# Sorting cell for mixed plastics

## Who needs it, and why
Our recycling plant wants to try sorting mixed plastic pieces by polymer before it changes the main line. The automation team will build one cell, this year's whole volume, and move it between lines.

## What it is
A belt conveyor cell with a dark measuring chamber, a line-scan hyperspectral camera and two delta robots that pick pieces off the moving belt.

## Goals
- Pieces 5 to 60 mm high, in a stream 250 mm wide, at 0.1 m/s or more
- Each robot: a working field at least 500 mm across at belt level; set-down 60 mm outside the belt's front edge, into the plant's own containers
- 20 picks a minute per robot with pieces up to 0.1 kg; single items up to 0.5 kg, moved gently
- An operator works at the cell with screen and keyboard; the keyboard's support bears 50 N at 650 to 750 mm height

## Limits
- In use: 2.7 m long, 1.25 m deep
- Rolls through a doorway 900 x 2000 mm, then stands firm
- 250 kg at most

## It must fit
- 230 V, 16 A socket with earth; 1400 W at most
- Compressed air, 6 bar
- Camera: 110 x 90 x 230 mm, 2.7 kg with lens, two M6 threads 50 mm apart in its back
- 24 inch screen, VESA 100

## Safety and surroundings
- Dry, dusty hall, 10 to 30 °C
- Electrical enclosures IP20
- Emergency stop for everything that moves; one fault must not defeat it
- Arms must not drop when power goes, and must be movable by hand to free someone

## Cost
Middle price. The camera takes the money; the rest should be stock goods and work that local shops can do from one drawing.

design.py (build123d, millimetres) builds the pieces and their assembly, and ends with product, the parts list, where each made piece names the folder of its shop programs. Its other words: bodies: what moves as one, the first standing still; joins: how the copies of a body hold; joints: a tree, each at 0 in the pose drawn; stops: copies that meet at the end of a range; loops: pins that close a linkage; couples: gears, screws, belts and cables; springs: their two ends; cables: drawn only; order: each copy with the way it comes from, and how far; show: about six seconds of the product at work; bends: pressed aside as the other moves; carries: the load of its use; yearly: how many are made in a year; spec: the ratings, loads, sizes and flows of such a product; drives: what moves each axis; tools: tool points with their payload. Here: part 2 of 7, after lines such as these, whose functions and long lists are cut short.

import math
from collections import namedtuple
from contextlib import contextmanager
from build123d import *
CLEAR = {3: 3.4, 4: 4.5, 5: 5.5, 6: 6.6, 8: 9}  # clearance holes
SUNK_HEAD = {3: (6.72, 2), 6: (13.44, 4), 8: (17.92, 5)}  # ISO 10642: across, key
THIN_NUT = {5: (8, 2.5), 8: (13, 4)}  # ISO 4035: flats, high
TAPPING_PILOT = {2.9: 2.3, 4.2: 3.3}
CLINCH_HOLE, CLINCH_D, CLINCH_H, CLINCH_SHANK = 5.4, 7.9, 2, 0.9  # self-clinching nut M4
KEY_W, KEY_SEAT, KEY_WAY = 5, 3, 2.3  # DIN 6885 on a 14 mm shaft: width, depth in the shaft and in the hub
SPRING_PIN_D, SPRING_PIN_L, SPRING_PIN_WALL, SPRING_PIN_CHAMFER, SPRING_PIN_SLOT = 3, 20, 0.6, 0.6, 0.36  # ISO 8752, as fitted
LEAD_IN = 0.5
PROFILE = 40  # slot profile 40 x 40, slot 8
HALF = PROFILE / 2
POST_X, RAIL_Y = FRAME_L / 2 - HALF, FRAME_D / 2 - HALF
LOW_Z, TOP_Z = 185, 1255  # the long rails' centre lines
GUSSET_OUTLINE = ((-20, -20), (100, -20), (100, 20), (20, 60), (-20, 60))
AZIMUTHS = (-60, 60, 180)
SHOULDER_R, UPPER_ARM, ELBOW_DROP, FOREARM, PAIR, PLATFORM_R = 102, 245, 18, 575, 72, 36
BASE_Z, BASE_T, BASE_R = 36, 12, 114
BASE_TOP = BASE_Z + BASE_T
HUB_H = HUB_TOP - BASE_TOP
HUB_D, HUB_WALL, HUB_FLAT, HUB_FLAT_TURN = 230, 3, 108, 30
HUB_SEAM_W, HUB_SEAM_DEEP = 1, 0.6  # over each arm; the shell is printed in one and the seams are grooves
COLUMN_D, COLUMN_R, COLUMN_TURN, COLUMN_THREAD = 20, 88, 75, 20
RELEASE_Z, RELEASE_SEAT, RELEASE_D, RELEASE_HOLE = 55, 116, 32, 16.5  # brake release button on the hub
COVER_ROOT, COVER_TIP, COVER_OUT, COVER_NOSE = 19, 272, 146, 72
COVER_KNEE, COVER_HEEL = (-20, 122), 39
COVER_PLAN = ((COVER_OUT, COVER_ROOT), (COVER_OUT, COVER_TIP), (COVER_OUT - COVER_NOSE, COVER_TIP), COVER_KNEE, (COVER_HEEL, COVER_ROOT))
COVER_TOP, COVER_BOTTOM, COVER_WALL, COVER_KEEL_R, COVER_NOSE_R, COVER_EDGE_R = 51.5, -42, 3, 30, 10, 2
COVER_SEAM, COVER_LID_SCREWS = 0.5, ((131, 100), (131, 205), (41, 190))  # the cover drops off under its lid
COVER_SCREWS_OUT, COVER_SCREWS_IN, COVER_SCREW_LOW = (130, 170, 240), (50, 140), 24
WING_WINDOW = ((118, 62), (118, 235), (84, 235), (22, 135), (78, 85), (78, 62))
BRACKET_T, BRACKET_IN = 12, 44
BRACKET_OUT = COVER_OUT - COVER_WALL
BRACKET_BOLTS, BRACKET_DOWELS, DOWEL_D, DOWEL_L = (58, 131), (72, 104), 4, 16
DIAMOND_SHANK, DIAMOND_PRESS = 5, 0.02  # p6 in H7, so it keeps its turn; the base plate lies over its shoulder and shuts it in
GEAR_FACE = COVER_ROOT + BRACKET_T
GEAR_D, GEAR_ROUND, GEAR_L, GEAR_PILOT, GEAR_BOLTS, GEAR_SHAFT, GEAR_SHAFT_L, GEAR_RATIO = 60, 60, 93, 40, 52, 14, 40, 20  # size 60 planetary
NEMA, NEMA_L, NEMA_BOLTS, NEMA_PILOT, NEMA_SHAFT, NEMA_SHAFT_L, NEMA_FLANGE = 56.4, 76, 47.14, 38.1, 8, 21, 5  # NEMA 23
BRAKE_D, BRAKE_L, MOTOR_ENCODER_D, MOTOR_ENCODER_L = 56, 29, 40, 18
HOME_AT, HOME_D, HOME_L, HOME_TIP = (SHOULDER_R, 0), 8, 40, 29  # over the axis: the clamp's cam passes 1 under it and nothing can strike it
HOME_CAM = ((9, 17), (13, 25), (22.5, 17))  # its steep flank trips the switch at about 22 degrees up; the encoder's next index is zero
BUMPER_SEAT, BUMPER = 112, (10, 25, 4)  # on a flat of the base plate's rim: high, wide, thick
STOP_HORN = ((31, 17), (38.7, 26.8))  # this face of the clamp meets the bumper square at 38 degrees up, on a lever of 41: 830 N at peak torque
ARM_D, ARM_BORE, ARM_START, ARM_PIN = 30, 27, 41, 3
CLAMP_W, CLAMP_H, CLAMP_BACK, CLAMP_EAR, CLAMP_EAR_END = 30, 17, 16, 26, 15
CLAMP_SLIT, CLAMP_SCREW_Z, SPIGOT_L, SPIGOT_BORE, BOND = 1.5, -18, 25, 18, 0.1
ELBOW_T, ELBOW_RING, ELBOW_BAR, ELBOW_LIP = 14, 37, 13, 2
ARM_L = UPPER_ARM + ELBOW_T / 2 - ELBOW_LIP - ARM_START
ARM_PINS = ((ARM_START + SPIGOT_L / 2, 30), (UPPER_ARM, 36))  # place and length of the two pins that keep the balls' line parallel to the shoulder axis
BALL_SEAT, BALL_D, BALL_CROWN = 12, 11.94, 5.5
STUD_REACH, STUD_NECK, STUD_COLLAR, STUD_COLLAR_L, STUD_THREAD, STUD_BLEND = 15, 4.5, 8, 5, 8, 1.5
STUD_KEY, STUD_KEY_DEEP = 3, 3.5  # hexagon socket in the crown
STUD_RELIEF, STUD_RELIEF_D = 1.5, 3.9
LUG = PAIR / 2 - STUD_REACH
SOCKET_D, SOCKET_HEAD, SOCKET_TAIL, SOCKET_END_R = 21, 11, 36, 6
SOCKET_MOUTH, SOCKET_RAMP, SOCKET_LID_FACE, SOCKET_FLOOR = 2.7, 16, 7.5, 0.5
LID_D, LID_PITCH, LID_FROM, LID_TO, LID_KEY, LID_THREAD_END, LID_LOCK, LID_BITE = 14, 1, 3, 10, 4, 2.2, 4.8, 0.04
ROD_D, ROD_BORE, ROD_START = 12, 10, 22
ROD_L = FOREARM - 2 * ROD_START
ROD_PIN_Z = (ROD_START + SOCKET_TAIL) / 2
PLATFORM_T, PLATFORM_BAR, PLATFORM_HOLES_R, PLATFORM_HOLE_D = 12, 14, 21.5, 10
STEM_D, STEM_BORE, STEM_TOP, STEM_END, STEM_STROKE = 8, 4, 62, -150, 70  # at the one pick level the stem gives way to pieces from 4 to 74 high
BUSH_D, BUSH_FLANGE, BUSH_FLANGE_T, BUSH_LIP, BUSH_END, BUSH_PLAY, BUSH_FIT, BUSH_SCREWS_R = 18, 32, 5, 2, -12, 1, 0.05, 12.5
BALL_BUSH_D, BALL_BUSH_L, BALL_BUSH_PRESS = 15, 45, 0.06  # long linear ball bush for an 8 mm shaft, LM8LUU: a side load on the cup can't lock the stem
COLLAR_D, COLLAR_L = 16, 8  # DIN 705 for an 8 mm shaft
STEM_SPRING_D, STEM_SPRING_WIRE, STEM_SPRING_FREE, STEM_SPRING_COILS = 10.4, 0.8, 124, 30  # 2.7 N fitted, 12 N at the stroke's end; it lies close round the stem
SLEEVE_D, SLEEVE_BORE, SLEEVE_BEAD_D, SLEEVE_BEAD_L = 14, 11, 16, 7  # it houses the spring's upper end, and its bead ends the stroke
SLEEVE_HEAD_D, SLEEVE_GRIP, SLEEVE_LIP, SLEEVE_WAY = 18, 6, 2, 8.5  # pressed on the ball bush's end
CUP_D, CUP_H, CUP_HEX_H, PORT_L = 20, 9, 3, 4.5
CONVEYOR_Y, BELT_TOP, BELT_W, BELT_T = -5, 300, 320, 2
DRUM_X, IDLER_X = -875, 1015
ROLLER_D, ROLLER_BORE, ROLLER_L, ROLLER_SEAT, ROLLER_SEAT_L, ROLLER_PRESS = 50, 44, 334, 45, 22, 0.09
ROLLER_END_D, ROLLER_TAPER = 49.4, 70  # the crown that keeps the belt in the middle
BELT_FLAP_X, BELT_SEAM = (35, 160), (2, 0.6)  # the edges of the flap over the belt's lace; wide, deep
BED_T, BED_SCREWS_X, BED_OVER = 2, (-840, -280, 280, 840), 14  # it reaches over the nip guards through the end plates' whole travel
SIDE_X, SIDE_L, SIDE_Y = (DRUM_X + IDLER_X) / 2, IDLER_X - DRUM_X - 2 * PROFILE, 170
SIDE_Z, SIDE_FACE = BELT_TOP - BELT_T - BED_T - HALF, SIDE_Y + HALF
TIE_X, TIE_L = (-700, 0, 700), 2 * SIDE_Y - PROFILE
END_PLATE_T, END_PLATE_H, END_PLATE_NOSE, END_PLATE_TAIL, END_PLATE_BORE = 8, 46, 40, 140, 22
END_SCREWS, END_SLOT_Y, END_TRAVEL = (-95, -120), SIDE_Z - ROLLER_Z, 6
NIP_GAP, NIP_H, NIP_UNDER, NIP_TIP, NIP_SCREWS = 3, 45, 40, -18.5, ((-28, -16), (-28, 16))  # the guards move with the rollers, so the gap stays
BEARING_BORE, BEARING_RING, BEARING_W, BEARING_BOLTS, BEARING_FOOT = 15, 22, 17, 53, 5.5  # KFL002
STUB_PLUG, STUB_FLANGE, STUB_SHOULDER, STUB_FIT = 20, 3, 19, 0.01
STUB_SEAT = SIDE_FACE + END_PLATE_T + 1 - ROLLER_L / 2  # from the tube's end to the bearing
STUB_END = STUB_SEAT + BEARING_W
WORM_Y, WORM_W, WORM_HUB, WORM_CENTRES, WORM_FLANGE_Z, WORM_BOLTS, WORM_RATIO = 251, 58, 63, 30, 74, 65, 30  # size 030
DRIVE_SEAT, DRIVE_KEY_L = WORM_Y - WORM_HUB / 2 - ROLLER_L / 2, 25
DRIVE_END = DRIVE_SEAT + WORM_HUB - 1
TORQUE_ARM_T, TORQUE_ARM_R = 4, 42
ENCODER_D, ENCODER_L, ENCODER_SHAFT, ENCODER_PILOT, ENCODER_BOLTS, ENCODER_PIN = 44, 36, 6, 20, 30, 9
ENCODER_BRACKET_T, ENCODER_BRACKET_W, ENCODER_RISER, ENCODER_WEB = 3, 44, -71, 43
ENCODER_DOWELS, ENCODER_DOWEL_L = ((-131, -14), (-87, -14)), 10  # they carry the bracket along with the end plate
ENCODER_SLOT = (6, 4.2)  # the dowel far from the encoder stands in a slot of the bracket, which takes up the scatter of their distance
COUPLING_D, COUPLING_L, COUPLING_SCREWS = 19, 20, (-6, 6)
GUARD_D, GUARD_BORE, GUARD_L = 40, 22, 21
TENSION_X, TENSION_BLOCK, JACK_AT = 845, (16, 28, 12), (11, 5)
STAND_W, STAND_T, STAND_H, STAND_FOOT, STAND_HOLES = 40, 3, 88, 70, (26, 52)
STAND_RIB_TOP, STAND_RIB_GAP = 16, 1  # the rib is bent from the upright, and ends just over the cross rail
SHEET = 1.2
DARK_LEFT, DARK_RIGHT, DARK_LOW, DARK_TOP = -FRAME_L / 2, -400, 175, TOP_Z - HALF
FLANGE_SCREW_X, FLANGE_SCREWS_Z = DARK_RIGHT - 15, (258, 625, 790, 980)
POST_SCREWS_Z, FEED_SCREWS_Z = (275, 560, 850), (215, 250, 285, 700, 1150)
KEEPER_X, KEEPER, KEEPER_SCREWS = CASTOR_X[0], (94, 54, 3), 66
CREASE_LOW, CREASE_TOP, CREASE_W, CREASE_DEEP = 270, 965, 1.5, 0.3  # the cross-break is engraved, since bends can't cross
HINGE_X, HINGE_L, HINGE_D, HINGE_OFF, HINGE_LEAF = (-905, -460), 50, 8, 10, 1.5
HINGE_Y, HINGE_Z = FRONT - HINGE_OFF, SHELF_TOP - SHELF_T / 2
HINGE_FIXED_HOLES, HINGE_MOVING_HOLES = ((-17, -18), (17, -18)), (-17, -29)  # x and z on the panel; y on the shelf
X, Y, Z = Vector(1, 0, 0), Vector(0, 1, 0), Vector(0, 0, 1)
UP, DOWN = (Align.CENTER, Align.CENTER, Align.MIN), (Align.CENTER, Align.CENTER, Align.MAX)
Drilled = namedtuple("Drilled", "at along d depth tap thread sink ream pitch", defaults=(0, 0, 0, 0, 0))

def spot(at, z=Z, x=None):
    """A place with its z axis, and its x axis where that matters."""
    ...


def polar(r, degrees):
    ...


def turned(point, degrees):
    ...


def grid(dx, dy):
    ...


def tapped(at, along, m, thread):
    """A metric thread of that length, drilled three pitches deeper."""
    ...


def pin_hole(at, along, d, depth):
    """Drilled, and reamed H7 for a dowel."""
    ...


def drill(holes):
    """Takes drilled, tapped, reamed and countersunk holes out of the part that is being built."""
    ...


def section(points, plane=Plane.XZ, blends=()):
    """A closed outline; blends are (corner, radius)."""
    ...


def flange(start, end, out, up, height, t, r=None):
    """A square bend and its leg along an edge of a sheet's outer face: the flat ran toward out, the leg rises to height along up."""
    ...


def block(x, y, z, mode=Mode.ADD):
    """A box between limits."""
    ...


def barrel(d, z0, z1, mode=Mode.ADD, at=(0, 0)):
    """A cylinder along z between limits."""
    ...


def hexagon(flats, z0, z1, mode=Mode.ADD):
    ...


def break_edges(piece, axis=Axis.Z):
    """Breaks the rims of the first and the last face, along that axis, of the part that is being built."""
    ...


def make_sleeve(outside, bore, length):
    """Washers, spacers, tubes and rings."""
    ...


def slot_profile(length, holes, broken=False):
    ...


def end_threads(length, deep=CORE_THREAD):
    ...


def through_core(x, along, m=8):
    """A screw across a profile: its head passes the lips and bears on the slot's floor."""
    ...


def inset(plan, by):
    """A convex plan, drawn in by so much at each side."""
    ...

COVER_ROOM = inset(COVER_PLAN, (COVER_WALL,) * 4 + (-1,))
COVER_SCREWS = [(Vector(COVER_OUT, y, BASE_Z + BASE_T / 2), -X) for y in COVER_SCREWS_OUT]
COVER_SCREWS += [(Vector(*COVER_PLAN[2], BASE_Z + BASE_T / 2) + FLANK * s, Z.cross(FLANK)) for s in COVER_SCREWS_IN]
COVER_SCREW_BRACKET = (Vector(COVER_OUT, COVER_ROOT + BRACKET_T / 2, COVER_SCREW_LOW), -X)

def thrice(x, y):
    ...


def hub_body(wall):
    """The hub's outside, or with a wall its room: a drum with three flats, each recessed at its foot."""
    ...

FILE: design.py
def make_hub_shell():
    with BuildPart() as shell:
        add(hub_body(0))
        with Locations(spot((RELEASE_SEAT, 0, RELEASE_Z), X)):
            barrel(RELEASE_D + 4, -6, 0)  # seat of the brake release button
        add(hub_body(HUB_WALL), mode=Mode.SUBTRACT)
        with Locations(spot((RELEASE_SEAT, 0, RELEASE_Z), X)):
            barrel(RELEASE_D, -5, -3)
            barrel(RELEASE_HOLE, -10, 0, Mode.SUBTRACT)
        with PolarLocations(HUB_D / 2, 3, AZIMUTHS[0]):
            block((-HUB_SEAM_DEEP, 1), (-HUB_SEAM_W / 2, HUB_SEAM_W / 2), (0, HUB_H), Mode.SUBTRACT)
        with PolarLocations(COLUMN_R, 3, AZIMUTHS[0] + COLUMN_TURN):  # eyes that centre it on the columns
            barrel(COLUMN_D + 7, HUB_H - 15, HUB_H)
            block((0, HUB_D / 2 - COLUMN_R - 1), (-3, 3), (HUB_H - 15, HUB_H))
            barrel(COLUMN_D + 0.6, 0, HUB_H, Mode.SUBTRACT)
    return shell.part


def cover_body(plan, top, bottom, keel, nose):
    with BuildPart() as pod:
        extrude(section(plan, Plane.XY.offset(bottom)), amount=top - bottom, dir=Z)
        floor = pod.edges().group_by(Axis.Z)[0]
        fillet([floor.sort_by_distance((Vector(plan[k]) + Vector(plan[k + 1])) / 2 + Z * bottom)[0] for k in (0, 2, 3)], keel)
        tip = pod.faces().sort_by(Axis.Y)[-1]
        fillet(tip.edges().filter_by(lambda e: e.center().Z < top - 1), nose)
    return pod.part


def make_motor_cover():
    with BuildPart() as cover:
        add(cover_body(COVER_PLAN, BASE_TOP - COVER_SEAM, COVER_BOTTOM, COVER_KEEL_R, COVER_NOSE_R))
        add(cover_body(COVER_ROOM, COVER_TOP, COVER_BOTTOM + COVER_WALL, COVER_KEEL_R - COVER_WALL, COVER_NOSE_R - COVER_WALL), mode=Mode.SUBTRACT)
        barrel(HUB_D + 2, BASE_Z - 0.5, COVER_TOP, Mode.SUBTRACT)  # it goes round the hub
        heel = [COVER_PLAN[4], (COVER_HEEL + 20, COVER_ROOT), (COVER_KNEE[0] + 20, COVER_KNEE[1] + 8), (COVER_KNEE[0] - 5, COVER_KNEE[1] + 8), (COVER_KNEE[0] - 5, COVER_ROOT)]
        extrude(section(heel, Plane.XY.offset(BASE_Z - 0.5)), amount=BASE_T + 1, dir=Z, mode=Mode.SUBTRACT)  # and under the base plate
        drill([Drilled(at, way, CLEAR[3], COVER_WALL + 1) for at, way in [*COVER_SCREWS, COVER_SCREW_BRACKET]])
    return cover.part


def make_cover_lid():
    with BuildPart() as lid:
        extrude(section(COVER_PLAN, Plane.XY.offset(BASE_TOP), [(p, COVER_NOSE_R) for p in COVER_PLAN[1:3]]), amount=COVER_TOP - BASE_TOP, dir=Z)
        fillet(lid.faces().sort_by(Axis.Z)[-1].edges().filter_by(lambda e: e.center().Y > COVER_KNEE[1]), COVER_EDGE_R)
        with BuildSketch(Plane.XY.offset(BASE_TOP)) as rib:  # it stiffens the lid, and centres it in the wing's window
            window = section(WING_WINDOW, Plane.XY, [(p, 8) for p in WING_WINDOW])
            offset(window, -COVER_SEAM, mode=Mode.ADD)
            offset(window, -COVER_SEAM - COVER_WALL, mode=Mode.SUBTRACT)
        extrude(rib.sketch, amount=BASE_T - 2, dir=-Z)
        barrel(HUB_D + 2, BASE_Z, COVER_TOP, Mode.SUBTRACT)
        drill([Drilled((*p, COVER_TOP), -Z, CLEAR[3], COVER_TOP - BASE_TOP, sink=SUNK_HEAD[3][0]) for p in COVER_LID_SCREWS])
    return lid.part


# the drive bracket lies in x and y: x out from the shoulder axis, y up, its face to the arm at z = BRACKET_T
BRACKET_LOW = COVER_BOTTOM + COVER_WALL + 0.5
BRACKET_HOLES = [tapped((x - SHOULDER_R, BASE_Z, BRACKET_T / 2), (0, -1, 0), 6, 15) for x in BRACKET_BOLTS]
BRACKET_HOLES += [pin_hole((x - SHOULDER_R, BASE_Z, BRACKET_T / 2), (0, -1, 0), d, DOWEL_L / 2 + spare) for x, d, spare in zip(BRACKET_DOWELS, (DIAMOND_SHANK, DOWEL_D), (0, 1))]
BRACKET_HOLES += [tapped((BRACKET_OUT - SHOULDER_R, COVER_SCREW_LOW, BRACKET_T / 2), (-1, 0, 0), 3, 6)]
GEAR_SCREWS = [polar(GEAR_BOLTS / 2, 45 + 90 * k) for k in range(4)]


def make_drive_bracket():
    inner, outer = BRACKET_IN - SHOULDER_R, BRACKET_OUT - SHOULDER_R
    with BuildPart() as bracket:
        extrude(section([(inner, BRACKET_LOW), (outer, BRACKET_LOW), (outer, BASE_Z), (inner, BASE_Z)], Plane.XY, [((inner, BRACKET_LOW), 40), ((outer, BRACKET_LOW), COVER_KEEL_R - 2)]), amount=BRACKET_T)
        Hole(GEAR_PILOT / 2)  # H7 for the gearbox's pilot
        chamfer(bracket.edges().filter_by(GeomType.CIRCLE).filter_by(lambda e: abs(e.radius - GEAR_PILOT / 2) < 0.01).sort_by(Axis.Z)[0], LEAD_IN)
        with Locations(*GEAR_SCREWS):
            Hole(CLEAR[5] / 2)
        drill(BRACKET_HOLES)
    return bracket.part


# ---------------------------------------------------------------- bought drive train; shafts point along +z
GEAR_ROOM, GEAR_SPLIT = 50, -48  # the gear train's room, and where its input and output parts meet
NEMA_FLAT = 3.5  # the motor shaft's flat from its axis
GEAR_HUB, GEAR_HUB_L, GEAR_SLIT = 30, 17, 1  # the input's slit hub; at 4.5 N m on its screw it grips with about 10 N m
GEAR_PINCH = (8.5, 4, 11 - GEAR_L)  # where that screw's head bears


def make_gearbox_housing():
    with BuildPart() as housing:
        barrel(GEAR_D, -GEAR_ROUND, 0)
        barrel(GEAR_PILOT - 0.02, 0, 3)
        with BuildSketch(Plane.XY.offset(-GEAR_L)):
            RectangleRounded(GEAR_D, GEAR_D, 6)
        extrude(amount=GEAR_L - GEAR_ROUND)
        barrel(GEAR_SHAFT + 3.1, -20, 3, Mode.SUBTRACT)
        barrel(GEAR_ROOM, -20, 2 - GEAR_ROUND, Mode.SUBTRACT)
        barrel(22.1, 2 - GEAR_ROUND, -GEAR_L, Mode.SUBTRACT)
        barrel(GEAR_HUB + 1, 4.5 + GEAR_HUB_L - GEAR_L, -GEAR_L, Mode.SUBTRACT)
        barrel(NEMA_PILOT + 0.05, -GEAR_L, 3 - GEAR_L, Mode.SUBTRACT)
        for p in GEAR_SCREWS:
            barrel(5, -12, 0, Mode.SUBTRACT, p)
        for p in grid(NEMA_BOLTS, NEMA_BOLTS):
            barrel(4, -GEAR_L, 10 - GEAR_L, Mode.SUBTRACT, p)
        with Locations(spot(GEAR_PINCH, Y)):
            barrel(8, 0, GEAR_D, Mode.SUBTRACT)  # for the screw and its key
    return housing.part


def make_gearbox_output():
    with BuildPart() as shaft:
        barrel(GEAR_SHAFT - 0.01, 0, GEAR_SHAFT_L)
        chamfer(shaft.edges().group_by(Axis.Z)[-1], LEAD_IN)
        barrel(GEAR_SHAFT + 3, -20.1, GEAR_FACE - CLAMP_W / 2)  # the clamp stops on this shoulder
        barrel(GEAR_ROOM - 0.4, -20.1, GEAR_SPLIT + 0.1)  # planet carrier
        with BuildSketch(Plane.YZ.offset(GEAR_SHAFT / 2 - KEY_SEAT)), Locations((0, GEAR_SHAFT_L - 12)):
            SlotOverall(20, KEY_W - 0.02, rotation=90)
        extrude(amount=KEY_W)
    return shaft.part


def make_gearbox_input():
    mouth = 4 - GEAR_L
    with BuildPart() as hub:
        barrel(GEAR_ROOM - 10, GEAR_SPLIT - 0.1, 2.1 - GEAR_ROUND)  # first stage
        barrel(22, 2.1 - GEAR_ROUND, mouth)
        barrel(GEAR_HUB, mouth, mouth + GEAR_HUB_L)
        barrel(NEMA_SHAFT, -GEAR_L, NEMA_SHAFT_L + 1 - GEAR_L, Mode.SUBTRACT)
        block((0, GEAR_HUB), (-GEAR_SLIT / 2, GEAR_SLIT / 2), (mouth, mouth + GEAR_HUB_L - 2), Mode.SUBTRACT)
        block((0, GEAR_HUB), (-GEAR_HUB, GEAR_HUB), (mouth + GEAR_HUB_L - 3, mouth + GEAR_HUB_L - 2), Mode.SUBTRACT)  # frees the jaws
        with Locations(spot(GEAR_PINCH, Y)):
            barrel(7.5, 0, GEAR_HUB, Mode.SUBTRACT)
            barrel(CLEAR[4], -GEAR_PINCH[1], 0, Mode.SUBTRACT)
            barrel(4, -GEAR_HUB, 0, Mode.SUBTRACT)
    return hub.part


def make_stepper_stator():
    with BuildPart() as stator:
        Box(NEMA, NEMA, NEMA_L, align=DOWN)
        chamfer(stator.edges().filter_by(Axis.Z), 2)
        for x, y in grid(NEMA_BOLTS, NEMA_BOLTS):
            barrel(5.1, -NEMA_FLANGE, 0, Mode.SUBTRACT, (x, y))
            with BuildSketch(Plane.XY.offset(-NEMA_FLANGE)), Locations((1.2 * x, 1.2 * y)):
                RectangleRounded(19, 19, 4.5)  # room for the screw's head
            extrude(amount=-NEMA_L, mode=Mode.SUBTRACT)
        barrel(NEMA_PILOT, 0, 1.6)
        barrel(NEMA_SHAFT + 0.1, -NEMA_L, 2, Mode.SUBTRACT)
        barrel(38.4, -12, 14 - NEMA_L, Mode.SUBTRACT)
    return stator.part


def make_stepper_rotor():
    with BuildPart() as rotor:
        barrel(NEMA_SHAFT, NEMA_SHAFT_L, 5 - NEMA_L - BRAKE_L - MOTOR_ENCODER_L)
        chamfer(rotor.edges().group_by(Axis.Z)[-1], LEAD_IN)
        block((-NEMA_SHAFT, NEMA_SHAFT), (NEMA_FLAT, NEMA_SHAFT), (6, NEMA_SHAFT_L), Mode.SUBTRACT)
        barrel(38, -12.1, 14.1 - NEMA_L)
        barrel(BRAKE_D - 14, -NEMA_L - 4, -NEMA_L - 8)  # brake disc
        barrel(MOTOR_ENCODER_D - 12, -NEMA_L - BRAKE_L - 6, -NEMA_L - BRAKE_L - 7)  # code disc
    return rotor.part


def make_motor_brake():
    with BuildPart() as brake:
        barrel(BRAKE_D, -BRAKE_L, 0)
        barrel(BRAKE_D - 12, -3.8, -8.2, Mode.SUBTRACT)
        barrel(BRAKE_D - 10, 0, -3.8, Mode.SUBTRACT)
        Hole(NEMA_SHAFT / 2 + 1)
    return brake.part


def make_motor_encoder():
    with BuildPart() as encoder:
        barrel(MOTOR_ENCODER_D, -MOTOR_ENCODER_L, 0)
        fillet(encoder.edges().group_by(Axis.Z)[0], 3)
        barrel(MOTOR_ENCODER_D - 6, 3 - MOTOR_ENCODER_L, 0, Mode.SUBTRACT)
    return encoder.part


def make_home_switch():
    with BuildPart() as switch:
        barrel(HOME_D, 0, HOME_L)
        chamfer(switch.edges().filter_by(GeomType.CIRCLE), LEAD_IN)
    return switch.part


def make_switch_nut():
    with BuildPart() as nut:
        hexagon(THIN_NUT[HOME_D][0], 0, HOME_D / 2)
        Hole(HOME_D / 2)
    return nut.part


def make_bumper():
    with BuildPart() as bumper:
        Box(*BUMPER, align=UP)
    return bumper.part


def make_release_housing():
    with BuildPart() as housing:
        barrel(RELEASE_D, 0, 36)
        fillet(housing.edges().group_by(Axis.Z)[-1], 3)
        barrel(16, -13, 0)  # M16 x 1.5
    return housing.part


def make_release_head():
    with BuildPart() as head:
        barrel(RELEASE_D - 3, 36, 60)
        fillet(head.edges().group_by(Axis.Z)[-1], 8)
    return head.part


def make_panel_nut():
    with BuildPart() as nut:
        hexagon(20, 0, 5)
        Hole(8)  # M16 x 1.5
    return nut.part


# ================================================================ delta robot: arms and tool
# the clamp is drawn with the arm along x and the shoulder axis along y, the elbow with the arm along z and the shoulder axis along x
SPIGOT_D = ARM_BORE - BOND
CLAMP_SIDE = [(-CLAMP_BACK, -CLAMP_EAR), (CLAMP_EAR_END, -CLAMP_EAR), (CLAMP_EAR_END, -CLAMP_H), (ARM_START, -CLAMP_H),
              (ARM_START, STOP_HORN[1][1]), *reversed(STOP_HORN), *reversed(HOME_CAM), (-CLAMP_BACK, CLAMP_H)]
CLAMP_BLENDS = [(CLAMP_SIDE[0], 3), (CLAMP_SIDE[1], 3), (CLAMP_SIDE[-1], CLAMP_BACK - 2), *[(corner, 5.5) for corner in (CLAMP_SIDE[2], STOP_HORN[0], HOME_CAM[0], HOME_CAM[2])]]
CLAMP_HOLES = [Drilled((-CLAMP_BACK, 0, CLAMP_SCREW_Z), (1, 0, 0), CLEAR[5], CLAMP_BACK - 0.5), tapped((-CLAMP_BACK, 0, CLAMP_SCREW_Z), (1, 0, 0), 5, CLAMP_BACK + 11)]
CLAMP_HOLES += [pin_hole((ARM_PINS[0][0], -SPIGOT_D / 2, 0), (0, 1, 0), ARM_PIN, SPIGOT_D + 1)]


def make_shoulder_clamp():
    with BuildPart() as clamp:
        extrude(section(CLAMP_SIDE, blends=CLAMP_BLENDS), amount=CLAMP_W / 2, both=True)
        with Locations(spot((ARM_START, 0, 0), X)):
            barrel(SPIGOT_D, 0, SPIGOT_L)  # bonded into the tube
        chamfer(clamp.faces().sort_by(Axis.X)[-1].edges(), LEAD_IN)
        drill([Drilled((ARM_START + SPIGOT_L, 0, 0), -X, SPIGOT_BORE, SPIGOT_L)])
        with Locations(spot((0, 0, 0), Y)):
            Cylinder(GEAR_SHAFT / 2, CLAMP_W, mode=Mode.SUBTRACT)  # H7
        with Locations(spot((0, CLAMP_W / 2 - LEAD_IN, 0), Y)):
            Cone(GEAR_SHAFT / 2, GEAR_SHAFT / 2 + LEAD_IN, LEAD_IN, align=UP, mode=Mode.SUBTRACT)
        block((0, GEAR_SHAFT / 2 + KEY_WAY), (-CLAMP_W, CLAMP_W), (-KEY_W / 2, KEY_W / 2), Mode.SUBTRACT)
        block((-CLAMP_SLIT / 2, CLAMP_SLIT / 2), (-CLAMP_W, CLAMP_W), (-CLAMP_EAR, 0), Mode.SUBTRACT)
        drill(CLAMP_HOLES)
    return clamp.part


def make_upper_arm_tube():
    with BuildPart() as tube:
        add(make_sleeve(ARM_D, ARM_BORE, ARM_L))
        with Locations(*[spot((0, 0, along - ARM_START), X) for along, _ in ARM_PINS]):
            Cylinder((ARM_PIN + BOND) / 2, ARM_D, mode=Mode.SUBTRACT)
    return tube.part


STUD_TAP = STUD_THREAD + 1.5
ELBOW_HOLES = [tapped((side * LUG, -ELBOW_DROP, 0), (-side, 0, 0), 5, STUD_TAP) for side in (-1, 1)]
ELBOW_PIN_HOLES = [pin_hole((side * ELBOW_RING / 2, 0, 0), (-side, 0, 0), ARM_PIN, 7) for side in (-1, 1)]


def make_elbow():
    side = [(LUG, -ELBOW_DROP - ELBOW_BAR / 2), (LUG, ELBOW_BAR / 2 - ELBOW_DROP), (ELBOW_RING / 2, -6), (ELBOW_RING / 2, 0)]
    with BuildPart() as elbow:
        with BuildSketch():
            Circle(ELBOW_RING / 2)
            add(section(side + [(-x, y) for x, y in reversed(side)], Plane.XY, [((way * x, y), r) for way in (-1, 1) for (x, y), r in zip(side, (2, 4, 8))]))
            Circle(ARM_BORE / 2, mode=Mode.SUBTRACT)
        extrude(amount=ELBOW_T / 2, both=True)
        barrel(ARM_D + BOND, ELBOW_LIP - ELBOW_T / 2, ELBOW_T / 2, Mode.SUBTRACT)  # the tube stops on the lip
        chamfer(elbow.faces().sort_by(Axis.Z)[-1].inner_wires()[0].edges(), LEAD_IN)
        drill(ELBOW_HOLES + ELBOW_PIN_HOLES)
    return elbow.part


def stud_outline():
    """Radius and height along the ball stud from its thread's tip to its crown; the ball's centre is the origin."""
    tip, collar = STUD_REACH + STUD_THREAD, STUD_REACH - STUD_COLLAR_L
    with BuildSketch(Plane.XZ) as outline:
        Circle(BALL_D / 2)
        Polygon((0, 0), (STUD_NECK / 2, 0), (STUD_NECK / 2, collar - (STUD_COLLAR - STUD_NECK) / 2), (STUD_COLLAR / 2, collar), (STUD_COLLAR / 2, STUD_REACH),
                (STUD_RELIEF_D / 2, STUD_REACH), (STUD_RELIEF_D / 2, STUD_REACH + STUD_RELIEF), (2.5, STUD_REACH + STUD_RELIEF), (2.5, tip - 0.6), (1.9, tip), (0, tip), align=None)
        with Locations((0, -BALL_CROWN)):
            Rectangle(BALL_D, 2 * tip, align=(Align.MIN, Align.MIN), mode=Mode.INTERSECT)
        fillet(outline.vertices().filter_by(lambda v: abs(v.X - STUD_NECK / 2) < 0.01 and v.Y > 0), STUD_BLEND)
    return outline.sketch


STUD_KEY_HOLE = Drilled((0, 0, -BALL_CROWN), (0, 0, 1), STUD_KEY, STUD_KEY_DEEP + 1.5)  # with room for the broach's chips


def make_ball_stud():
    with BuildPart() as stud:
        revolve(stud_outline(), Axis.Z)
        drill([STUD_KEY_HOLE])
        hexagon(STUD_KEY, -BALL_CROWN, STUD_KEY_DEEP - BALL_CROWN, Mode.SUBTRACT)
    return stud.part


SOCKET_HOLES = [tapped((LID_LOCK, 0, -SOCKET_HEAD), (0, 0, 1), 3, 6)]  # a set screw with a soft tip locks the lid
SOCKET_HOLES += [Drilled((0, -SOCKET_D / 2, ROD_PIN_Z), (0, 1, 0), SPRING_PIN_D, SOCKET_D + 1)]


def make_socket():
    """The rod runs along +z from the ball's centre; the stud leaves toward -x, the lid closes +x."""
    r, ramp = SOCKET_D / 2, SOCKET_D / 2 - SOCKET_MOUTH
    with BuildPart() as socket:
        side = [(0, -SOCKET_HEAD), (r, -SOCKET_HEAD), (r, SOCKET_TAIL - 1), (r - 1, SOCKET_TAIL), (0, SOCKET_TAIL)]
        revolve(section(side, blends=[(side[1], SOCKET_END_R)]), Axis.Z)
        barrel(ROD_D + BOND, ROD_START, SOCKET_TAIL, Mode.SUBTRACT)
        chamfer(socket.faces().sort_by(Axis.Z)[-1].inner_wires()[0].edges(), LEAD_IN)
        extrude(section([(-SOCKET_MOUTH, -SOCKET_D), (-SOCKET_MOUTH, SOCKET_RAMP), (-r, SOCKET_RAMP + ramp), (-r, -SOCKET_D)]), amount=r, both=True, mode=Mode.SUBTRACT)
        block((SOCKET_LID_FACE, r), (-r, r), (-SOCKET_D, SOCKET_HEAD), Mode.SUBTRACT)
        with Locations(spot((0, 0, 0), X)):
            Sphere(BALL_SEAT / 2, mode=Mode.SUBTRACT)
            barrel(BALL_SEAT, 0, r, Mode.SUBTRACT)
            barrel(LID_D - LID_PITCH, SOCKET_FLOOR, r, Mode.SUBTRACT)
            barrel(LID_D, LID_THREAD_END, r, Mode.SUBTRACT)
        drill(SOCKET_HOLES)
    return socket.part


def make_forearm_rod():
    with BuildPart() as rod:
        add(make_sleeve(ROD_D, ROD_BORE, ROD_L))
        with Locations(*[spot((0, 0, z - ROD_START), Y) for z in (ROD_PIN_Z, FOREARM - ROD_PIN_Z)]):
            Cylinder((SPRING_PIN_D + BOND) / 2, ROD_D, mode=Mode.SUBTRACT)
    return rod.part


LID_APEX = BALL_SEAT / 2 * math.sqrt(2)  # a 90 degree cone that touches the ball's seat


def make_socket_lid():
    r = LID_D / 2
    with BuildPart() as lid:
        revolve(section([(0, LID_APEX), (LID_APEX - LID_FROM, LID_FROM), (r - 0.6, LID_FROM), (r, LID_FROM + 0.6), (r, LID_TO), (0, LID_TO)]), Axis.Z)
        hexagon(LID_KEY, LID_FROM, LID_TO, Mode.SUBTRACT)
    return lid.part


PLATFORM_HOLES = [tapped(tuple(turned((PLATFORM_R, side * LUG, 0), turn)), tuple(turned((0, -side, 0), turn)), 5, STUD_TAP) for turn in AZIMUTHS for side in (-1, 1)]
PLATFORM_WINDOWS, BUSH_SCREWS = thrice(PLATFORM_HOLES_R, 0), thrice(-BUSH_SCREWS_R, 0)
PLATFORM_HOLES += [tapped((*p, PLATFORM_T / 2), (0, 0, -1), 3, 7) for p in BUSH_SCREWS]


def make_platform():
    inner, outer = PLATFORM_R - PLATFORM_BAR / 2, PLATFORM_R + PLATFORM_BAR / 2
    corners = [tuple(turned(p, turn))[:2] for turn in AZIMUTHS for p in ((inner - 4, -LUG), (outer, -LUG), (outer, LUG), (inner - 4, LUG))]
    with BuildPart() as platform:
        with BuildSketch() as outline:
            Polygon(*corners, align=None)
            fillet(outline.vertices().filter_by(lambda v: math.hypot(v.X, v.Y) < outer), 5.5)
            fillet(outline.vertices().filter_by(lambda v: math.hypot(v.X, v.Y) > outer), 2)
            Circle(BUSH_D / 2, mode=Mode.SUBTRACT)  # H7
            with Locations(*PLATFORM_WINDOWS):
                Circle(PLATFORM_HOLE_D / 2, mode=Mode.SUBTRACT)
        extrude(amount=PLATFORM_T / 2, both=True)
        chamfer(platform.faces().sort_by(Axis.Z)[-1].inner_wires().sort_by_distance((0, 0, 0))[0].edges(), LEAD_IN)
        drill(PLATFORM_HOLES)
    return platform.part


BUSH_TOP = PLATFORM_T / 2 + BUSH_FLANGE_T
BALL_BUSH_END = BUSH_TOP - BUSH_LIP - BALL_BUSH_L
BUSH_OUTSIDE = [(BUSH_D / 2 - LEAD_IN, BUSH_END), ((BUSH_D - BUSH_FIT) / 2, BUSH_END + LEAD_IN), ((BUSH_D - BUSH_FIT) / 2, PLATFORM_T / 2), (BUSH_FLANGE / 2, PLATFORM_T / 2), (BUSH_FLANGE / 2, BUSH_TOP)]
BUSH_HOLES = [Drilled((*p, BUSH_TOP), (0, 0, -1), CLEAR[3], BUSH_FLANGE_T + 1) for p in BUSH_SCREWS]


def make_stem_bush():
    with BuildPart() as bush:
        revolve(section([(0, BUSH_END), *BUSH_OUTSIDE, (0, BUSH_TOP)]), Axis.Z)
        Hole((STEM_D + BUSH_PLAY) / 2)
        barrel(BALL_BUSH_D - BALL_BUSH_PRESS, BUSH_END, BUSH_TOP - BUSH_LIP, Mode.SUBTRACT)  # the spring keeps the ball bush up against the lip
        chamfer(bush.faces().sort_by(Axis.Z)[0].inner_wires()[0].edges(), LEAD_IN)
        drill(BUSH_HOLES)
    return bush.part


def make_ball_bush():
    with BuildPart() as bush:
        barrel(BALL_BUSH_D, 0, BALL_BUSH_L)
        chamfer(bush.edges().filter_by(GeomType.CIRCLE), LEAD_IN)
        Hole(STEM_D / 2 + 0.02)
    return bush.part


STEM_HOLES = [tapped((0, 0, STEM_TOP), (0, 0, -1), 5, PORT_L + 1.5), tapped((0, 0, STEM_END), (0, 0, 1), 5, PORT_L + 1.5)]


def make_stem():
    with BuildPart() as stem:
        barrel(STEM_D, STEM_END, STEM_TOP)
        Hole(STEM_BORE / 2)
        drill(STEM_HOLES)
    return stem.part


STEM_SPRING_TOP, STEM_SPRING_SEAT = BALL_BUSH_END - SLEEVE_LIP, STEM_END + COLLAR_L
STEM_SPRING_L = STEM_SPRING_TOP - STEM_SPRING_SEAT
SLEEVE_TOP, SLEEVE_END = BALL_BUSH_END + SLEEVE_GRIP, STEM_SPRING_SEAT + STEM_STROKE


def make_stem_sleeve():
    with BuildPart() as sleeve:
        barrel(SLEEVE_D, SLEEVE_END, SLEEVE_TOP)
        barrel(SLEEVE_HEAD_D, STEM_SPRING_TOP - SLEEVE_LIP, SLEEVE_TOP)
        barrel(SLEEVE_BEAD_D, SLEEVE_END, SLEEVE_END + SLEEVE_BEAD_L)
        Hole(SLEEVE_WAY / 2)
        barrel(SLEEVE_BORE, SLEEVE_END, STEM_SPRING_TOP, Mode.SUBTRACT)
        barrel(BALL_BUSH_D - BALL_BUSH_PRESS, BALL_BUSH_END, SLEEVE_TOP, Mode.SUBTRACT)
        ends = sleeve.faces().sort_by(Axis.Z)
        chamfer([*ends[0].edges(), *ends[-1].inner_wires()[0].edges()], LEAD_IN)
    return sleeve.part


def make_stem_spring():
    return make_sleeve(STEM_SPRING_D, STEM_SPRING_D - 2 * STEM_SPRING_WIRE, STEM_SPRING_L)


def make_collar():
    with BuildPart() as collar:
        barrel(COLLAR_D, 0, COLLAR_L)
        Hole(STEM_D / 2)
        with Locations(spot((0, 0, COLLAR_L / 2), X)):
            barrel(4, 0, COLLAR_D, Mode.SUBTRACT)
    return collar.part


def make_cup_fitting():
    with BuildPart() as fitting:
        hexagon(8, -CUP_HEX_H, 0)
        barrel(5, 0, PORT_L)
        barrel(4.5, -CUP_HEX_H, -CUP_HEX_H - 4)
        Hole(1.1)
    return fitting.part


def make_cup():
    top, lip = -CUP_HEX_H, -CUP_HEX_H - CUP_H
    with BuildPart() as cup:
        revolve(section([(2.25, top), (4.25, top), (4.25, top - 3.2), (7.7, lip + 3.6), (CUP_D / 2, lip + 0.5), (CUP_D / 2, lip), (6.6, lip + 2.2), (2.25, lip + 2.2)]), Axis.Z)
    return cup.part


FITTING_H = 17


def make_tube_fitting():
    with BuildPart() as fitting:
        barrel(5, -PORT_L, 0)
        hexagon(9, 0, FITTING_H - 4)
        barrel(9, FITTING_H - 3, FITTING_H)
        barrel(6, 0, FITTING_H)
        barrel(4, 4, FITTING_H, Mode.SUBTRACT)
        Hole(1.1)
    return fitting.part

# ================================================================ conveyor
SIDE_RAIL_HOLES, TIE_HOLES = [hole for x in TIE_X for hole in through_core(x, Y)], end_threads(TIE_L)
BED_HOLES = [(x, side * SIDE_Y) for x in BED_SCREWS_X for side in (-1, 1)]
END_PLATE_HOLES = [tapped((x, 0, END_PLATE_T / 2), (0, 0, -1), 6, END_PLATE_T + 2) for x in (-BEARING_BOLTS / 2, BEARING_BOLTS / 2)]
END_PLATE_HOLES += [pin_hole((*p, END_PLATE_T / 2), (0, 0, -1), DOWEL_D, END_PLATE_T + 2) for p in ENCODER_DOWELS]
END_PLATE_HOLES += [Drilled((*p, END_PLATE_T / 2), (0, 0, -1), CLEAR[4], END_PLATE_T + 2) for p in NIP_SCREWS]
ENCODER_BRACKET_HOLES = [pin_hole((*ENCODER_DOWELS[1], 0), (0, 0, 1), DOWEL_D, ENCODER_BRACKET_T + 2)]
TENSION_HOLES = [Drilled((0, 0, TENSION_BLOCK[2]), (0, 0, -1), CLEAR[6], TENSION_BLOCK[2] + 1), tapped((-TENSION_BLOCK[0] / 2, *JACK_AT), (1, 0, 0), 5, TENSION_BLOCK[0] + 2)]
TENSION_SHIFT = 4  # the block's middle lies toward its jack screw
WORM_SCREWS = [polar(WORM_BOLTS / 2, 45 + 90 * k) for k in range(4)]
ENCODER_SCREWS = [polar(ENCODER_BOLTS / 2, 120 * k) for k in range(3)]
DRIVE_STUB_THREAD = tapped((0, 0, DRIVE_END), (0, 0, -1), 5, 12)


def make_side_rail():
    return slot_profile(SIDE_L, SIDE_RAIL_HOLES)


def make_conveyor_tie():
    return slot_profile(TIE_L, TIE_HOLES)


def make_slider_bed(broken=True):
    with BuildPart() as bed:
        with BuildSketch():
            RectangleRounded(SIDE_L + 2 * BED_OVER, 2 * SIDE_FACE, 3)
            with Locations(*BED_HOLES):
                Circle(CLEAR[6] / 2, mode=Mode.SUBTRACT)
        extrude(amount=BED_T)
        if broken:
            break_edges(bed)
    return bed.part


def make_roller_tube():
    with BuildPart() as tube:
        half = [(ROLLER_BORE / 2, ROLLER_L / 2), (ROLLER_END_D / 2, ROLLER_L / 2), (ROLLER_D / 2, ROLLER_L / 2 - ROLLER_TAPER)]
        revolve(section(half + [(r, -z) for r, z in reversed(half)]), Axis.Z)
        for way in (-1, 1):
            with Locations(spot((0, 0, way * ROLLER_L / 2), Z * way)):
                barrel(ROLLER_SEAT, -ROLLER_SEAT_L, 0, Mode.SUBTRACT)
    return tube.part


def stub_steps(*tail):
    """Diameter and end of each step of a roller's stub, outward from the tube's end."""
    return [(ROLLER_END_D, STUB_FLANGE), (STUB_SHOULDER, STUB_SEAT), *tail]


ROLLER_STUB = stub_steps((BEARING_BORE - STUB_FIT, STUB_END))
DRIVE_STUB = stub_steps((BEARING_BORE - STUB_FIT, DRIVE_SEAT), (GEAR_SHAFT - STUB_FIT, DRIVE_END))
ENCODER_STUB = stub_steps((BEARING_BORE - STUB_FIT, STUB_END), (ENCODER_SHAFT - STUB_FIT, STUB_END + ENCODER_PIN))
STUB_PLUG_R = (ROLLER_SEAT + ROLLER_PRESS) / 2
STUB_PLUG_OUTLINE = [(STUB_PLUG_R - 1, -STUB_PLUG), (STUB_PLUG_R, 2 - STUB_PLUG), (STUB_PLUG_R, 0), (ROLLER_END_D / 2, 0)]


def stub_outline(steps):
    """Radius and height from the flange outward; each step ends in a chamfer."""
    points = []
    for (d, end), start in zip(steps, [0] + [z for _, z in steps]):
        points += [(d / 2, start), (d / 2, end - 0.3), (d / 2 - 0.3, end)]
    return points[1:]


def stub(steps):
    with BuildPart() as shaft:
        revolve(section([(0, -STUB_PLUG), *STUB_PLUG_OUTLINE, *stub_outline(steps), (0, steps[-1][1])]), Axis.Z)
    return shaft.part


def make_roller_stub():
    return stub(ROLLER_STUB)


def make_encoder_stub():
    return stub(ENCODER_STUB)


def key_shape(width):
    with BuildSketch(Plane.YZ.offset(GEAR_SHAFT / 2 - KEY_SEAT)) as outline, Locations((0, DRIVE_SEAT + WORM_HUB / 2)):
        SlotOverall(DRIVE_KEY_L, width, rotation=90)
    return outline.sketch


def make_drive_stub():
    with BuildPart() as shaft:
        add(stub(DRIVE_STUB))
        extrude(key_shape(KEY_W), amount=KEY_W, mode=Mode.SUBTRACT)
        drill([DRIVE_STUB_THREAD])
    return shaft.part


def make_drive_key():
    with BuildPart() as key:
        extrude(key_shape(KEY_W), amount=KEY_W)
    return key.part


def tension_slot():
    with BuildSketch() as slot, Locations((sum(END_SCREWS) / 2, END_SLOT_Y)):
        SlotCenterToCenter(END_SCREWS[0] - END_SCREWS[1] + 2 * END_TRAVEL, CLEAR[6])
    return slot.sketch


def make_end_plate():
    """The roller's axis is the origin; +x points to the conveyor's end."""
    with BuildPart() as plate:
        with BuildSketch():
            with Locations(((END_PLATE_NOSE - END_PLATE_TAIL) / 2, 0)):
                RectangleRounded(END_PLATE_NOSE + END_PLATE_TAIL, END_PLATE_H, 4)
            Circle(END_PLATE_BORE / 2, mode=Mode.SUBTRACT)
            add(tension_slot(), mode=Mode.SUBTRACT)
        extrude(amount=END_PLATE_T / 2, both=True)
        drill(END_PLATE_HOLES)
    return plate.part


def make_nip_guard():
    """It lies on an end plate's inner face, z = 0, round the stub; its wedge follows the roller in between the belt's two runs."""
    beside, long = SIDE_FACE - ROLLER_L / 2 - STUB_FLANGE - NIP_GAP, SIDE_FACE - BELT_W / 2 + NIP_UNDER
    with BuildPart() as guard:
        with BuildSketch():
            Circle(NIP_H / 2)
            Rectangle(PROFILE - END_TRAVEL, NIP_H, align=(Align.MAX, Align.CENTER))
        extrude(amount=long)
        barrel(ROLLER_D + 2 * NIP_GAP, beside, long, Mode.SUBTRACT)
        block((NIP_TIP, 0), (-NIP_H, NIP_H), (beside, long), Mode.SUBTRACT)  # blunt tips
        Hole(END_PLATE_BORE / 2)
        for p in NIP_SCREWS:
            barrel(TAPPING_PILOT[4.2], 0, beside - NIP_GAP, Mode.SUBTRACT, p)
    return guard.part


def make_tension_block():
    with BuildPart() as lug:
        with Locations((0, TENSION_SHIFT)):
            Box(*TENSION_BLOCK, align=UP)
        drill(TENSION_HOLES)
    return lug.part


def make_torque_arm():
    eye = (END_SCREWS[1], END_SLOT_Y)
    with BuildPart() as arm:
        with BuildSketch():
            Circle(TORQUE_ARM_R)
            add(section([(0, -25), (0, 25), (eye[0] - 12, eye[1] + 12), (eye[0] - 12, eye[1] - 12)], Plane.XY, [((eye[0] - 12, eye[1] + way), 10) for way in (-12, 12)]))
            Circle(14, mode=Mode.SUBTRACT)
            with Locations(*WORM_SCREWS, eye):
                Circle(CLEAR[6] / 2, mode=Mode.SUBTRACT)
        extrude(amount=TORQUE_ARM_T)
    return arm.part


def make_encoder_bracket():
    t, w = ENCODER_BRACKET_T, ENCODER_BRACKET_W / 2
    with BuildPart() as bracket:
        block((1 - END_PLATE_TAIL, ENCODER_RISER - 2 * t), (-w, w), (0, t))
        add(flange((ENCODER_RISER - 2 * t, -w, 0), (ENCODER_RISER - 2 * t, w, 0), X, Z, ENCODER_WEB - 2 * t, t))
        add(flange((ENCODER_RISER - t, -w, ENCODER_WEB - 2 * t), (ENCODER_RISER - t, w, ENCODER_WEB - 2 * t), Z, X, ENCODER_D / 2 + 4 - ENCODER_RISER, t))
        extrude(tension_slot(), amount=t, dir=Z, mode=Mode.SUBTRACT)
        with BuildSketch(), Locations(ENCODER_DOWELS[0]):
            SlotOverall(*ENCODER_SLOT)
        extrude(amount=t, mode=Mode.SUBTRACT)
        drill(ENCODER_BRACKET_HOLES)
        barrel(ENCODER_PILOT + 0.3, t, ENCODER_WEB, Mode.SUBTRACT)
        with Locations(*ENCODER_SCREWS):
            Hole(CLEAR[3] / 2)
    return bracket.part


def make_conveyor_stand():
    """The corner lies on the origin: +y along the foot, +z up the conveyor's side; the rib stands at -x."""
    t, w = STAND_T, STAND_W / 2
    edge = 2 * t - w
    with BuildPart() as stand:
        block((edge, w), (2 * t, STAND_FOOT), (0, t))
        add(flange((edge, 2 * t, 0), (w, 2 * t, 0), -Y, Z, STAND_H, t))
        add(flange((edge, 0, 3 * t), (edge, 0, STAND_H), -X, Y, STAND_RIB_TOP, t))
        rib = [(3 * t, STAND_RIB_GAP), (STAND_FOOT, STAND_RIB_GAP), (STAND_FOOT, 3 * t), (STAND_RIB_TOP, STAND_H), (3 * t, STAND_H)]
        extrude(section(rib, Plane.YZ.offset(-w)), amount=t, dir=X)
        with Locations(*[(0, y) for y in STAND_HOLES]):
            Hole(CLEAR[6] / 2)
        with BuildSketch(Plane.XZ), Locations((0, SIDE_Z - LOW_Z - HALF - 10)):
            SlotCenterToCenter(26, CLEAR[6], rotation=90)
        extrude(amount=-t, mode=Mode.SUBTRACT)
    return stand.part


def make_belt():
    with BuildPart() as belt:
        with BuildSketch(Plane.XZ):
            SlotCenterToCenter(IDLER_X - DRUM_X, ROLLER_D + 2 * BELT_T)
            SlotCenterToCenter(IDLER_X - DRUM_X, ROLLER_D, mode=Mode.SUBTRACT)
        extrude(amount=BELT_W / 2, both=True)
        with Locations(*[(x - SIDE_X, 0, ROLLER_D / 2 + BELT_T) for x in BELT_FLAP_X]):
            Box(BELT_SEAM[0], BELT_W, BELT_SEAM[1], align=DOWN, mode=Mode.SUBTRACT)
    return belt.part


def make_bearing_housing():
    with BuildPart() as housing:
        with BuildSketch():
            Circle(20)
            add(section([(-42, 0), (0, -23), (42, 0), (0, 23)], Plane.XY, [((-42, 0), 7), ((42, 0), 7), ((0, -23), 20), ((0, 23), 20)]))
        extrude(amount=BEARING_FOOT)
        barrel(39, 0, 11)
        Hole(BEARING_RING / 2 + 0.05)
        with GridLocations(BEARING_BOLTS, 1, 2, 1):
            Hole(CLEAR[6] / 2)
    return housing.part


def make_bearing_ring():
    with BuildPart() as ring:
        barrel(BEARING_RING, 1, BEARING_W)
        Hole(BEARING_BORE / 2)
        with Locations(spot((0, 0, BEARING_W - 3), X)):
            barrel(4, 0, BEARING_RING, Mode.SUBTRACT)
    return ring.part


def make_worm_housing():
    """The hollow shaft lies along y; the motor stands on top."""
    with BuildPart() as housing:
        with BuildSketch(Plane.XZ), Locations((8, 0)):
            RectangleRounded(97, 80, 10)
        extrude(amount=WORM_W / 2, both=True)
        barrel(34, 0, WORM_FLANGE_Z, at=(WORM_CENTRES, 0))
        barrel(IEC_MOTOR_P, WORM_FLANGE_Z - 8, WORM_FLANGE_Z, at=(WORM_CENTRES, 0))
        barrel(IEC_MOTOR_N + 0.03, WORM_FLANGE_Z - 3, WORM_FLANGE_Z, Mode.SUBTRACT, (WORM_CENTRES, 0))
        barrel(18.2, -26, WORM_FLANGE_Z, Mode.SUBTRACT, (WORM_CENTRES, 0))
        with Locations((WORM_CENTRES, 0)), PolarLocations(IEC_MOTOR_BOLTS / 2, 4, 45):
            barrel(CLEAR[5], WORM_FLANGE_Z - 8, WORM_FLANGE_Z, Mode.SUBTRACT)
        with Locations(spot((0, 0, 0), -Y, X)):
            Cylinder(12.55, WORM_W, mode=Mode.SUBTRACT)
            Cylinder(21.5, 20.2, mode=Mode.SUBTRACT)
            for p in WORM_SCREWS:
                barrel(6, WORM_W / 2 - 11, WORM_W / 2, Mode.SUBTRACT, p)
    return housing.part


def make_worm_wheel():
    with BuildPart() as wheel:
        Cylinder(12.5, WORM_HUB)
        Cylinder(20.5, 20)
        Hole(GEAR_SHAFT / 2)
        block((0, GEAR_SHAFT / 2 + KEY_WAY), (-KEY_W / 2 - 0.01, KEY_W / 2 + 0.01), (-WORM_HUB, WORM_HUB), Mode.SUBTRACT)
    return wheel.part


def make_worm():
    with BuildPart() as worm:
        barrel(18, -25.9, WORM_FLANGE_Z - 3)
        barrel(IEC_MOTOR_D, WORM_FLANGE_Z - IEC_MOTOR_E, WORM_FLANGE_Z, Mode.SUBTRACT)
        block((0, IEC_MOTOR_GA - IEC_MOTOR_D / 2 + 0.3), (-IEC_MOTOR_F / 2 - 0.01, IEC_MOTOR_F / 2 + 0.01), (WORM_FLANGE_Z - IEC_MOTOR_E, WORM_FLANGE_Z), Mode.SUBTRACT)
    return worm.part


def make_belt_encoder():
    """Its face is z = 0, its body behind at +z."""
    with BuildPart() as encoder:
        barrel(ENCODER_D, 0, ENCODER_L)
        fillet(encoder.edges().group_by(Axis.Z)[-1], 3)
        barrel(ENCODER_PILOT, -ENCODER_BRACKET_T, 0)
        barrel(ENCODER_SHAFT + 0.1, -3, 20, Mode.SUBTRACT)
        for p in ENCODER_SCREWS:
            barrel(3, 0, 7, Mode.SUBTRACT, p)
    return encoder.part


def make_belt_encoder_shaft():
    with BuildPart() as shaft:
        barrel(ENCODER_SHAFT, -13, 19.9)
    return shaft.part


def make_coupling():
    """Its two hubs and their disc are drawn as one"""
    with BuildPart() as coupling:
        Cylinder(COUPLING_D / 2, COUPLING_L)
        Hole(ENCODER_SHAFT / 2)
        for z in COUPLING_SCREWS:
            with Locations(spot((0, 0, z), X)):
                barrel(4, 0, COUPLING_D, Mode.SUBTRACT)
    return coupling.part


COUPLING_AT, GUARD_AT = BEARING_W + 2 + COUPLING_L / 2, ENCODER_WEB - ENCODER_BRACKET_T - GUARD_L  # from the end plate


def make_coupling_guard():
    with BuildPart() as guard:
        barrel(GUARD_D, 0, GUARD_L)
        Hole(GUARD_BORE / 2)
        with Locations(*ENCODER_SCREWS):
            Hole(CLEAR[3] / 2)
        with Locations(*[spot((0, 0, COUPLING_AT - GUARD_AT + z), Y) for z in COUPLING_SCREWS]):
            barrel(5, 0, GUARD_D, Mode.SUBTRACT)  # for the key
    return guard.part


def make_hex_bolt(d, length):
    with BuildPart() as bolt:
        hexagon(8, 0, 3.5)  # M5
        barrel(d, -length, 0)
    return bolt.part


IEC_MOTOR_P = 90  # flange diameter
IEC_MOTOR_LA = 10  # flange thickness
IEC_MOTOR_BOLTS = 75  # bolt circle M, four holes at 45 degrees
IEC_MOTOR_HOLE = 5  # thread of the holes in B14, clear hole in B5
IEC_MOTOR_N = 60  # spigot diameter j6
IEC_MOTOR_T = 2.5  # spigot height
IEC_MOTOR_NECK = 90  # diameter behind the flange
IEC_MOTOR_D = 11  # shaft diameter
IEC_MOTOR_E = 23  # shaft length from the flange's face
IEC_MOTOR_F = 4  # key width
IEC_MOTOR_GA = 12.5  # shaft's underside to the key's top
IEC_MOTOR_KEY = 16  # key length
IEC_MOTOR_TAP = 4  # centre thread in the shaft's end
IEC_MOTOR_AC = 122  # housing diameter over the fins
IEC_MOTOR_LB = 190  # length behind the flange's face
IEC_MOTOR_AD = 104  # axis to the top of the terminal box
IEC_MOTOR_BOX = 80  # terminal box width and length
IEC_MOTOR_ENTRY = (0, 78, -40)  # the cable entry's mouth: the terminal box is turned with it toward the flange


def make_iec_motor_housing():
    front, back = -0.19 * IEC_MOTOR_AC - IEC_MOTOR_LA, -IEC_MOTOR_LB + 0.4 * IEC_MOTOR_AC  # the finned part
    with BuildPart() as housing:
        with BuildSketch(Plane.XY.offset(front)):
            Circle(IEC_MOTOR_AC * 0.44)
            with PolarLocations(IEC_MOTOR_AC * 0.45, 36):
                Rectangle(IEC_MOTOR_AC * 0.1, IEC_MOTOR_AC * 0.018)
            Circle(IEC_MOTOR_AC / 2, mode=Mode.INTERSECT)
        extrude(amount=back - front)
        with Locations((0, 0, front)):
            Cylinder(IEC_MOTOR_AC * 0.48, IEC_MOTOR_AC * 0.12, align=(Align.CENTER, Align.CENTER, Align.MAX))  # front shield
            Cylinder(IEC_MOTOR_NECK / 2, -front, align=(Align.CENTER, Align.CENTER, Align.MIN))
        with Locations((0, 0, -IEC_MOTOR_LA / 2)):
            Cylinder(IEC_MOTOR_P / 2, IEC_MOTOR_LA)
        with Locations((0, 0, IEC_MOTOR_T / 2)):
            Cylinder(IEC_MOTOR_N / 2, IEC_MOTOR_T)
        with PolarLocations(IEC_MOTOR_BOLTS / 2, 4, 45):
            Cylinder(IEC_MOTOR_HOLE / 2, 2 * IEC_MOTOR_LA, mode=Mode.SUBTRACT)
        with Locations((0, IEC_MOTOR_AD - 1, front - IEC_MOTOR_BOX * 0.62)):
            Box(IEC_MOTOR_BOX, IEC_MOTOR_AD - IEC_MOTOR_AC * 0.4, IEC_MOTOR_BOX, align=(Align.CENTER, Align.MAX, Align.CENTER))  # terminal box
        with Locations((0, IEC_MOTOR_AD - 4, front - IEC_MOTOR_BOX * 0.62)):
            Box(IEC_MOTOR_BOX + 4, 8, IEC_MOTOR_BOX + 4)  # its lid
            with GridLocations(IEC_MOTOR_BOX - 10, 0.1, 2, 1):
                with Locations((0, 4, IEC_MOTOR_BOX / 2 - 5), (0, 4, 5 - IEC_MOTOR_BOX / 2)):
                    Box(6, 2, 6, mode=Mode.SUBTRACT)  # screws, sunk
        with Locations(IEC_MOTOR_ENTRY):
            Cylinder(IEC_MOTOR_AD * 0.08, 6, align=DOWN)  # cable entry
        Cylinder(IEC_MOTOR_D / 2 + 0.1, 3 * IEC_MOTOR_LB, mode=Mode.SUBTRACT)
    return housing.part


def make_iec_motor_cowl():
    with BuildPart() as cowl:
        with Locations((0, 0, -IEC_MOTOR_LB)):
            Cylinder(IEC_MOTOR_AC / 2, IEC_MOTOR_AC * 0.4, align=(Align.CENTER, Align.CENTER, Align.MIN))
        fillet(cowl.edges().group_by(Axis.Z)[0], IEC_MOTOR_AC * 0.05)
        with Locations((0, 0, 3 - IEC_MOTOR_LB)):
            Cylinder(IEC_MOTOR_AC * 0.47, IEC_MOTOR_AC, align=(Align.CENTER, Align.CENTER, Align.MIN), mode=Mode.SUBTRACT)
        with BuildSketch(Plane.XY.offset(-IEC_MOTOR_LB)):
            for k in (0.36, 0.3, 0.24, 0.18, 0.12):
                Circle(IEC_MOTOR_AC * (k + 0.018))
                Circle(IEC_MOTOR_AC * (k - 0.018), mode=Mode.SUBTRACT)
            with PolarLocations(0, 3):
                Rectangle(IEC_MOTOR_AC, IEC_MOTOR_AC * 0.04, mode=Mode.SUBTRACT)  # spokes
        extrude(amount=4, mode=Mode.SUBTRACT)  # air grille
    return cowl.part


def make_iec_motor_shaft():
    with BuildPart() as shaft:
        with Locations((0, 0, IEC_MOTOR_E)):
            Cylinder(IEC_MOTOR_D / 2, IEC_MOTOR_E + IEC_MOTOR_LB - 0.1 * IEC_MOTOR_AC, align=(Align.CENTER, Align.CENTER, Align.MAX))
        chamfer(shaft.edges().group_by(Axis.Z)[-1], IEC_MOTOR_D * 0.05)
        with Locations((0, IEC_MOTOR_GA - IEC_MOTOR_D / 2, IEC_MOTOR_E / 2)):
            Box(IEC_MOTOR_F, IEC_MOTOR_D / 2, IEC_MOTOR_KEY, align=(Align.CENTER, Align.MAX, Align.CENTER))  # key
        with Locations((0, 0, IEC_MOTOR_E)):
            Cylinder(IEC_MOTOR_TAP / 2, 4 * IEC_MOTOR_TAP, mode=Mode.SUBTRACT)
        with Locations((0, 0, -IEC_MOTOR_LB + 0.2 * IEC_MOTOR_AC)):
            Cylinder(IEC_MOTOR_AC * 0.1, IEC_MOTOR_AC * 0.16)  # fan
            with PolarLocations(IEC_MOTOR_AC * 0.22, 7):
                Box(IEC_MOTOR_AC * 0.28, 3, IEC_MOTOR_AC * 0.16)
    return shaft.part


# ================================================================ dark box; flat panels are drawn as seen from outside the front or inside the left
KEEPER_HOLES = [(KEEPER_X + way * KEEPER_SCREWS / 2, LOW_Z) for way in (-1, 1)]
POST_SCREW_HOLES = [(-POST_X, z) for z in POST_SCREWS_Z]
FLANGE_HOLES = [(FLANGE_SCREW_X, z) for z in FLANGE_SCREWS_Z]
HINGE_NUT_HOLES = [(x + u, HINGE_Z + v) for x in HINGE_X for u, v in HINGE_FIXED_HOLES]
CREASES = [((DARK_LEFT + 12, a), (DARK_RIGHT - 30, b)) for a, b in ((CREASE_LOW + 35, CREASE_TOP - 20), (CREASE_TOP - 20, CREASE_LOW + 35))]


def long_panel():
    """The outline that front and rear panel share: it goes round the gussets."""
    with BuildSketch() as outline:
        with Locations((DARK_LEFT, DARK_LOW)):
            Rectangle(DARK_RIGHT - DARK_LEFT, DARK_TOP - DARK_LOW, align=(Align.MIN, Align.MIN))
        for z, rise in ((LOW_Z, 1), (TOP_Z, -1)):
            add(section([(u - POST_X, z + rise * v) for u, v in inset(GUSSET_OUTLINE, (-1,) * 5)], Plane.XY), mode=Mode.SUBTRACT)
        with Locations(*KEEPER_HOLES, *POST_SCREW_HOLES):
            Circle(CLEAR[6] / 2, mode=Mode.SUBTRACT)
        with Locations(*FLANGE_HOLES):
            Circle(CLEAR[4] / 2, mode=Mode.SUBTRACT)
    return outline.sketch


def make_front_panel(creased=True, broken=True):
    with BuildPart() as panel:
        extrude(long_panel(), amount=SHEET, dir=Z)
        with Locations(*HINGE_NUT_HOLES):
            Hole(CLINCH_HOLE / 2)
        if broken:
            break_edges(panel)
        for start, end in CREASES if creased else ():
            with BuildSketch(Plane.XY.offset(SHEET)):
                SlotCenterPoint((Vector(start) + Vector(end)) / 2, end, CREASE_W)
            extrude(amount=-CREASE_DEEP, mode=Mode.SUBTRACT)
    return panel.part
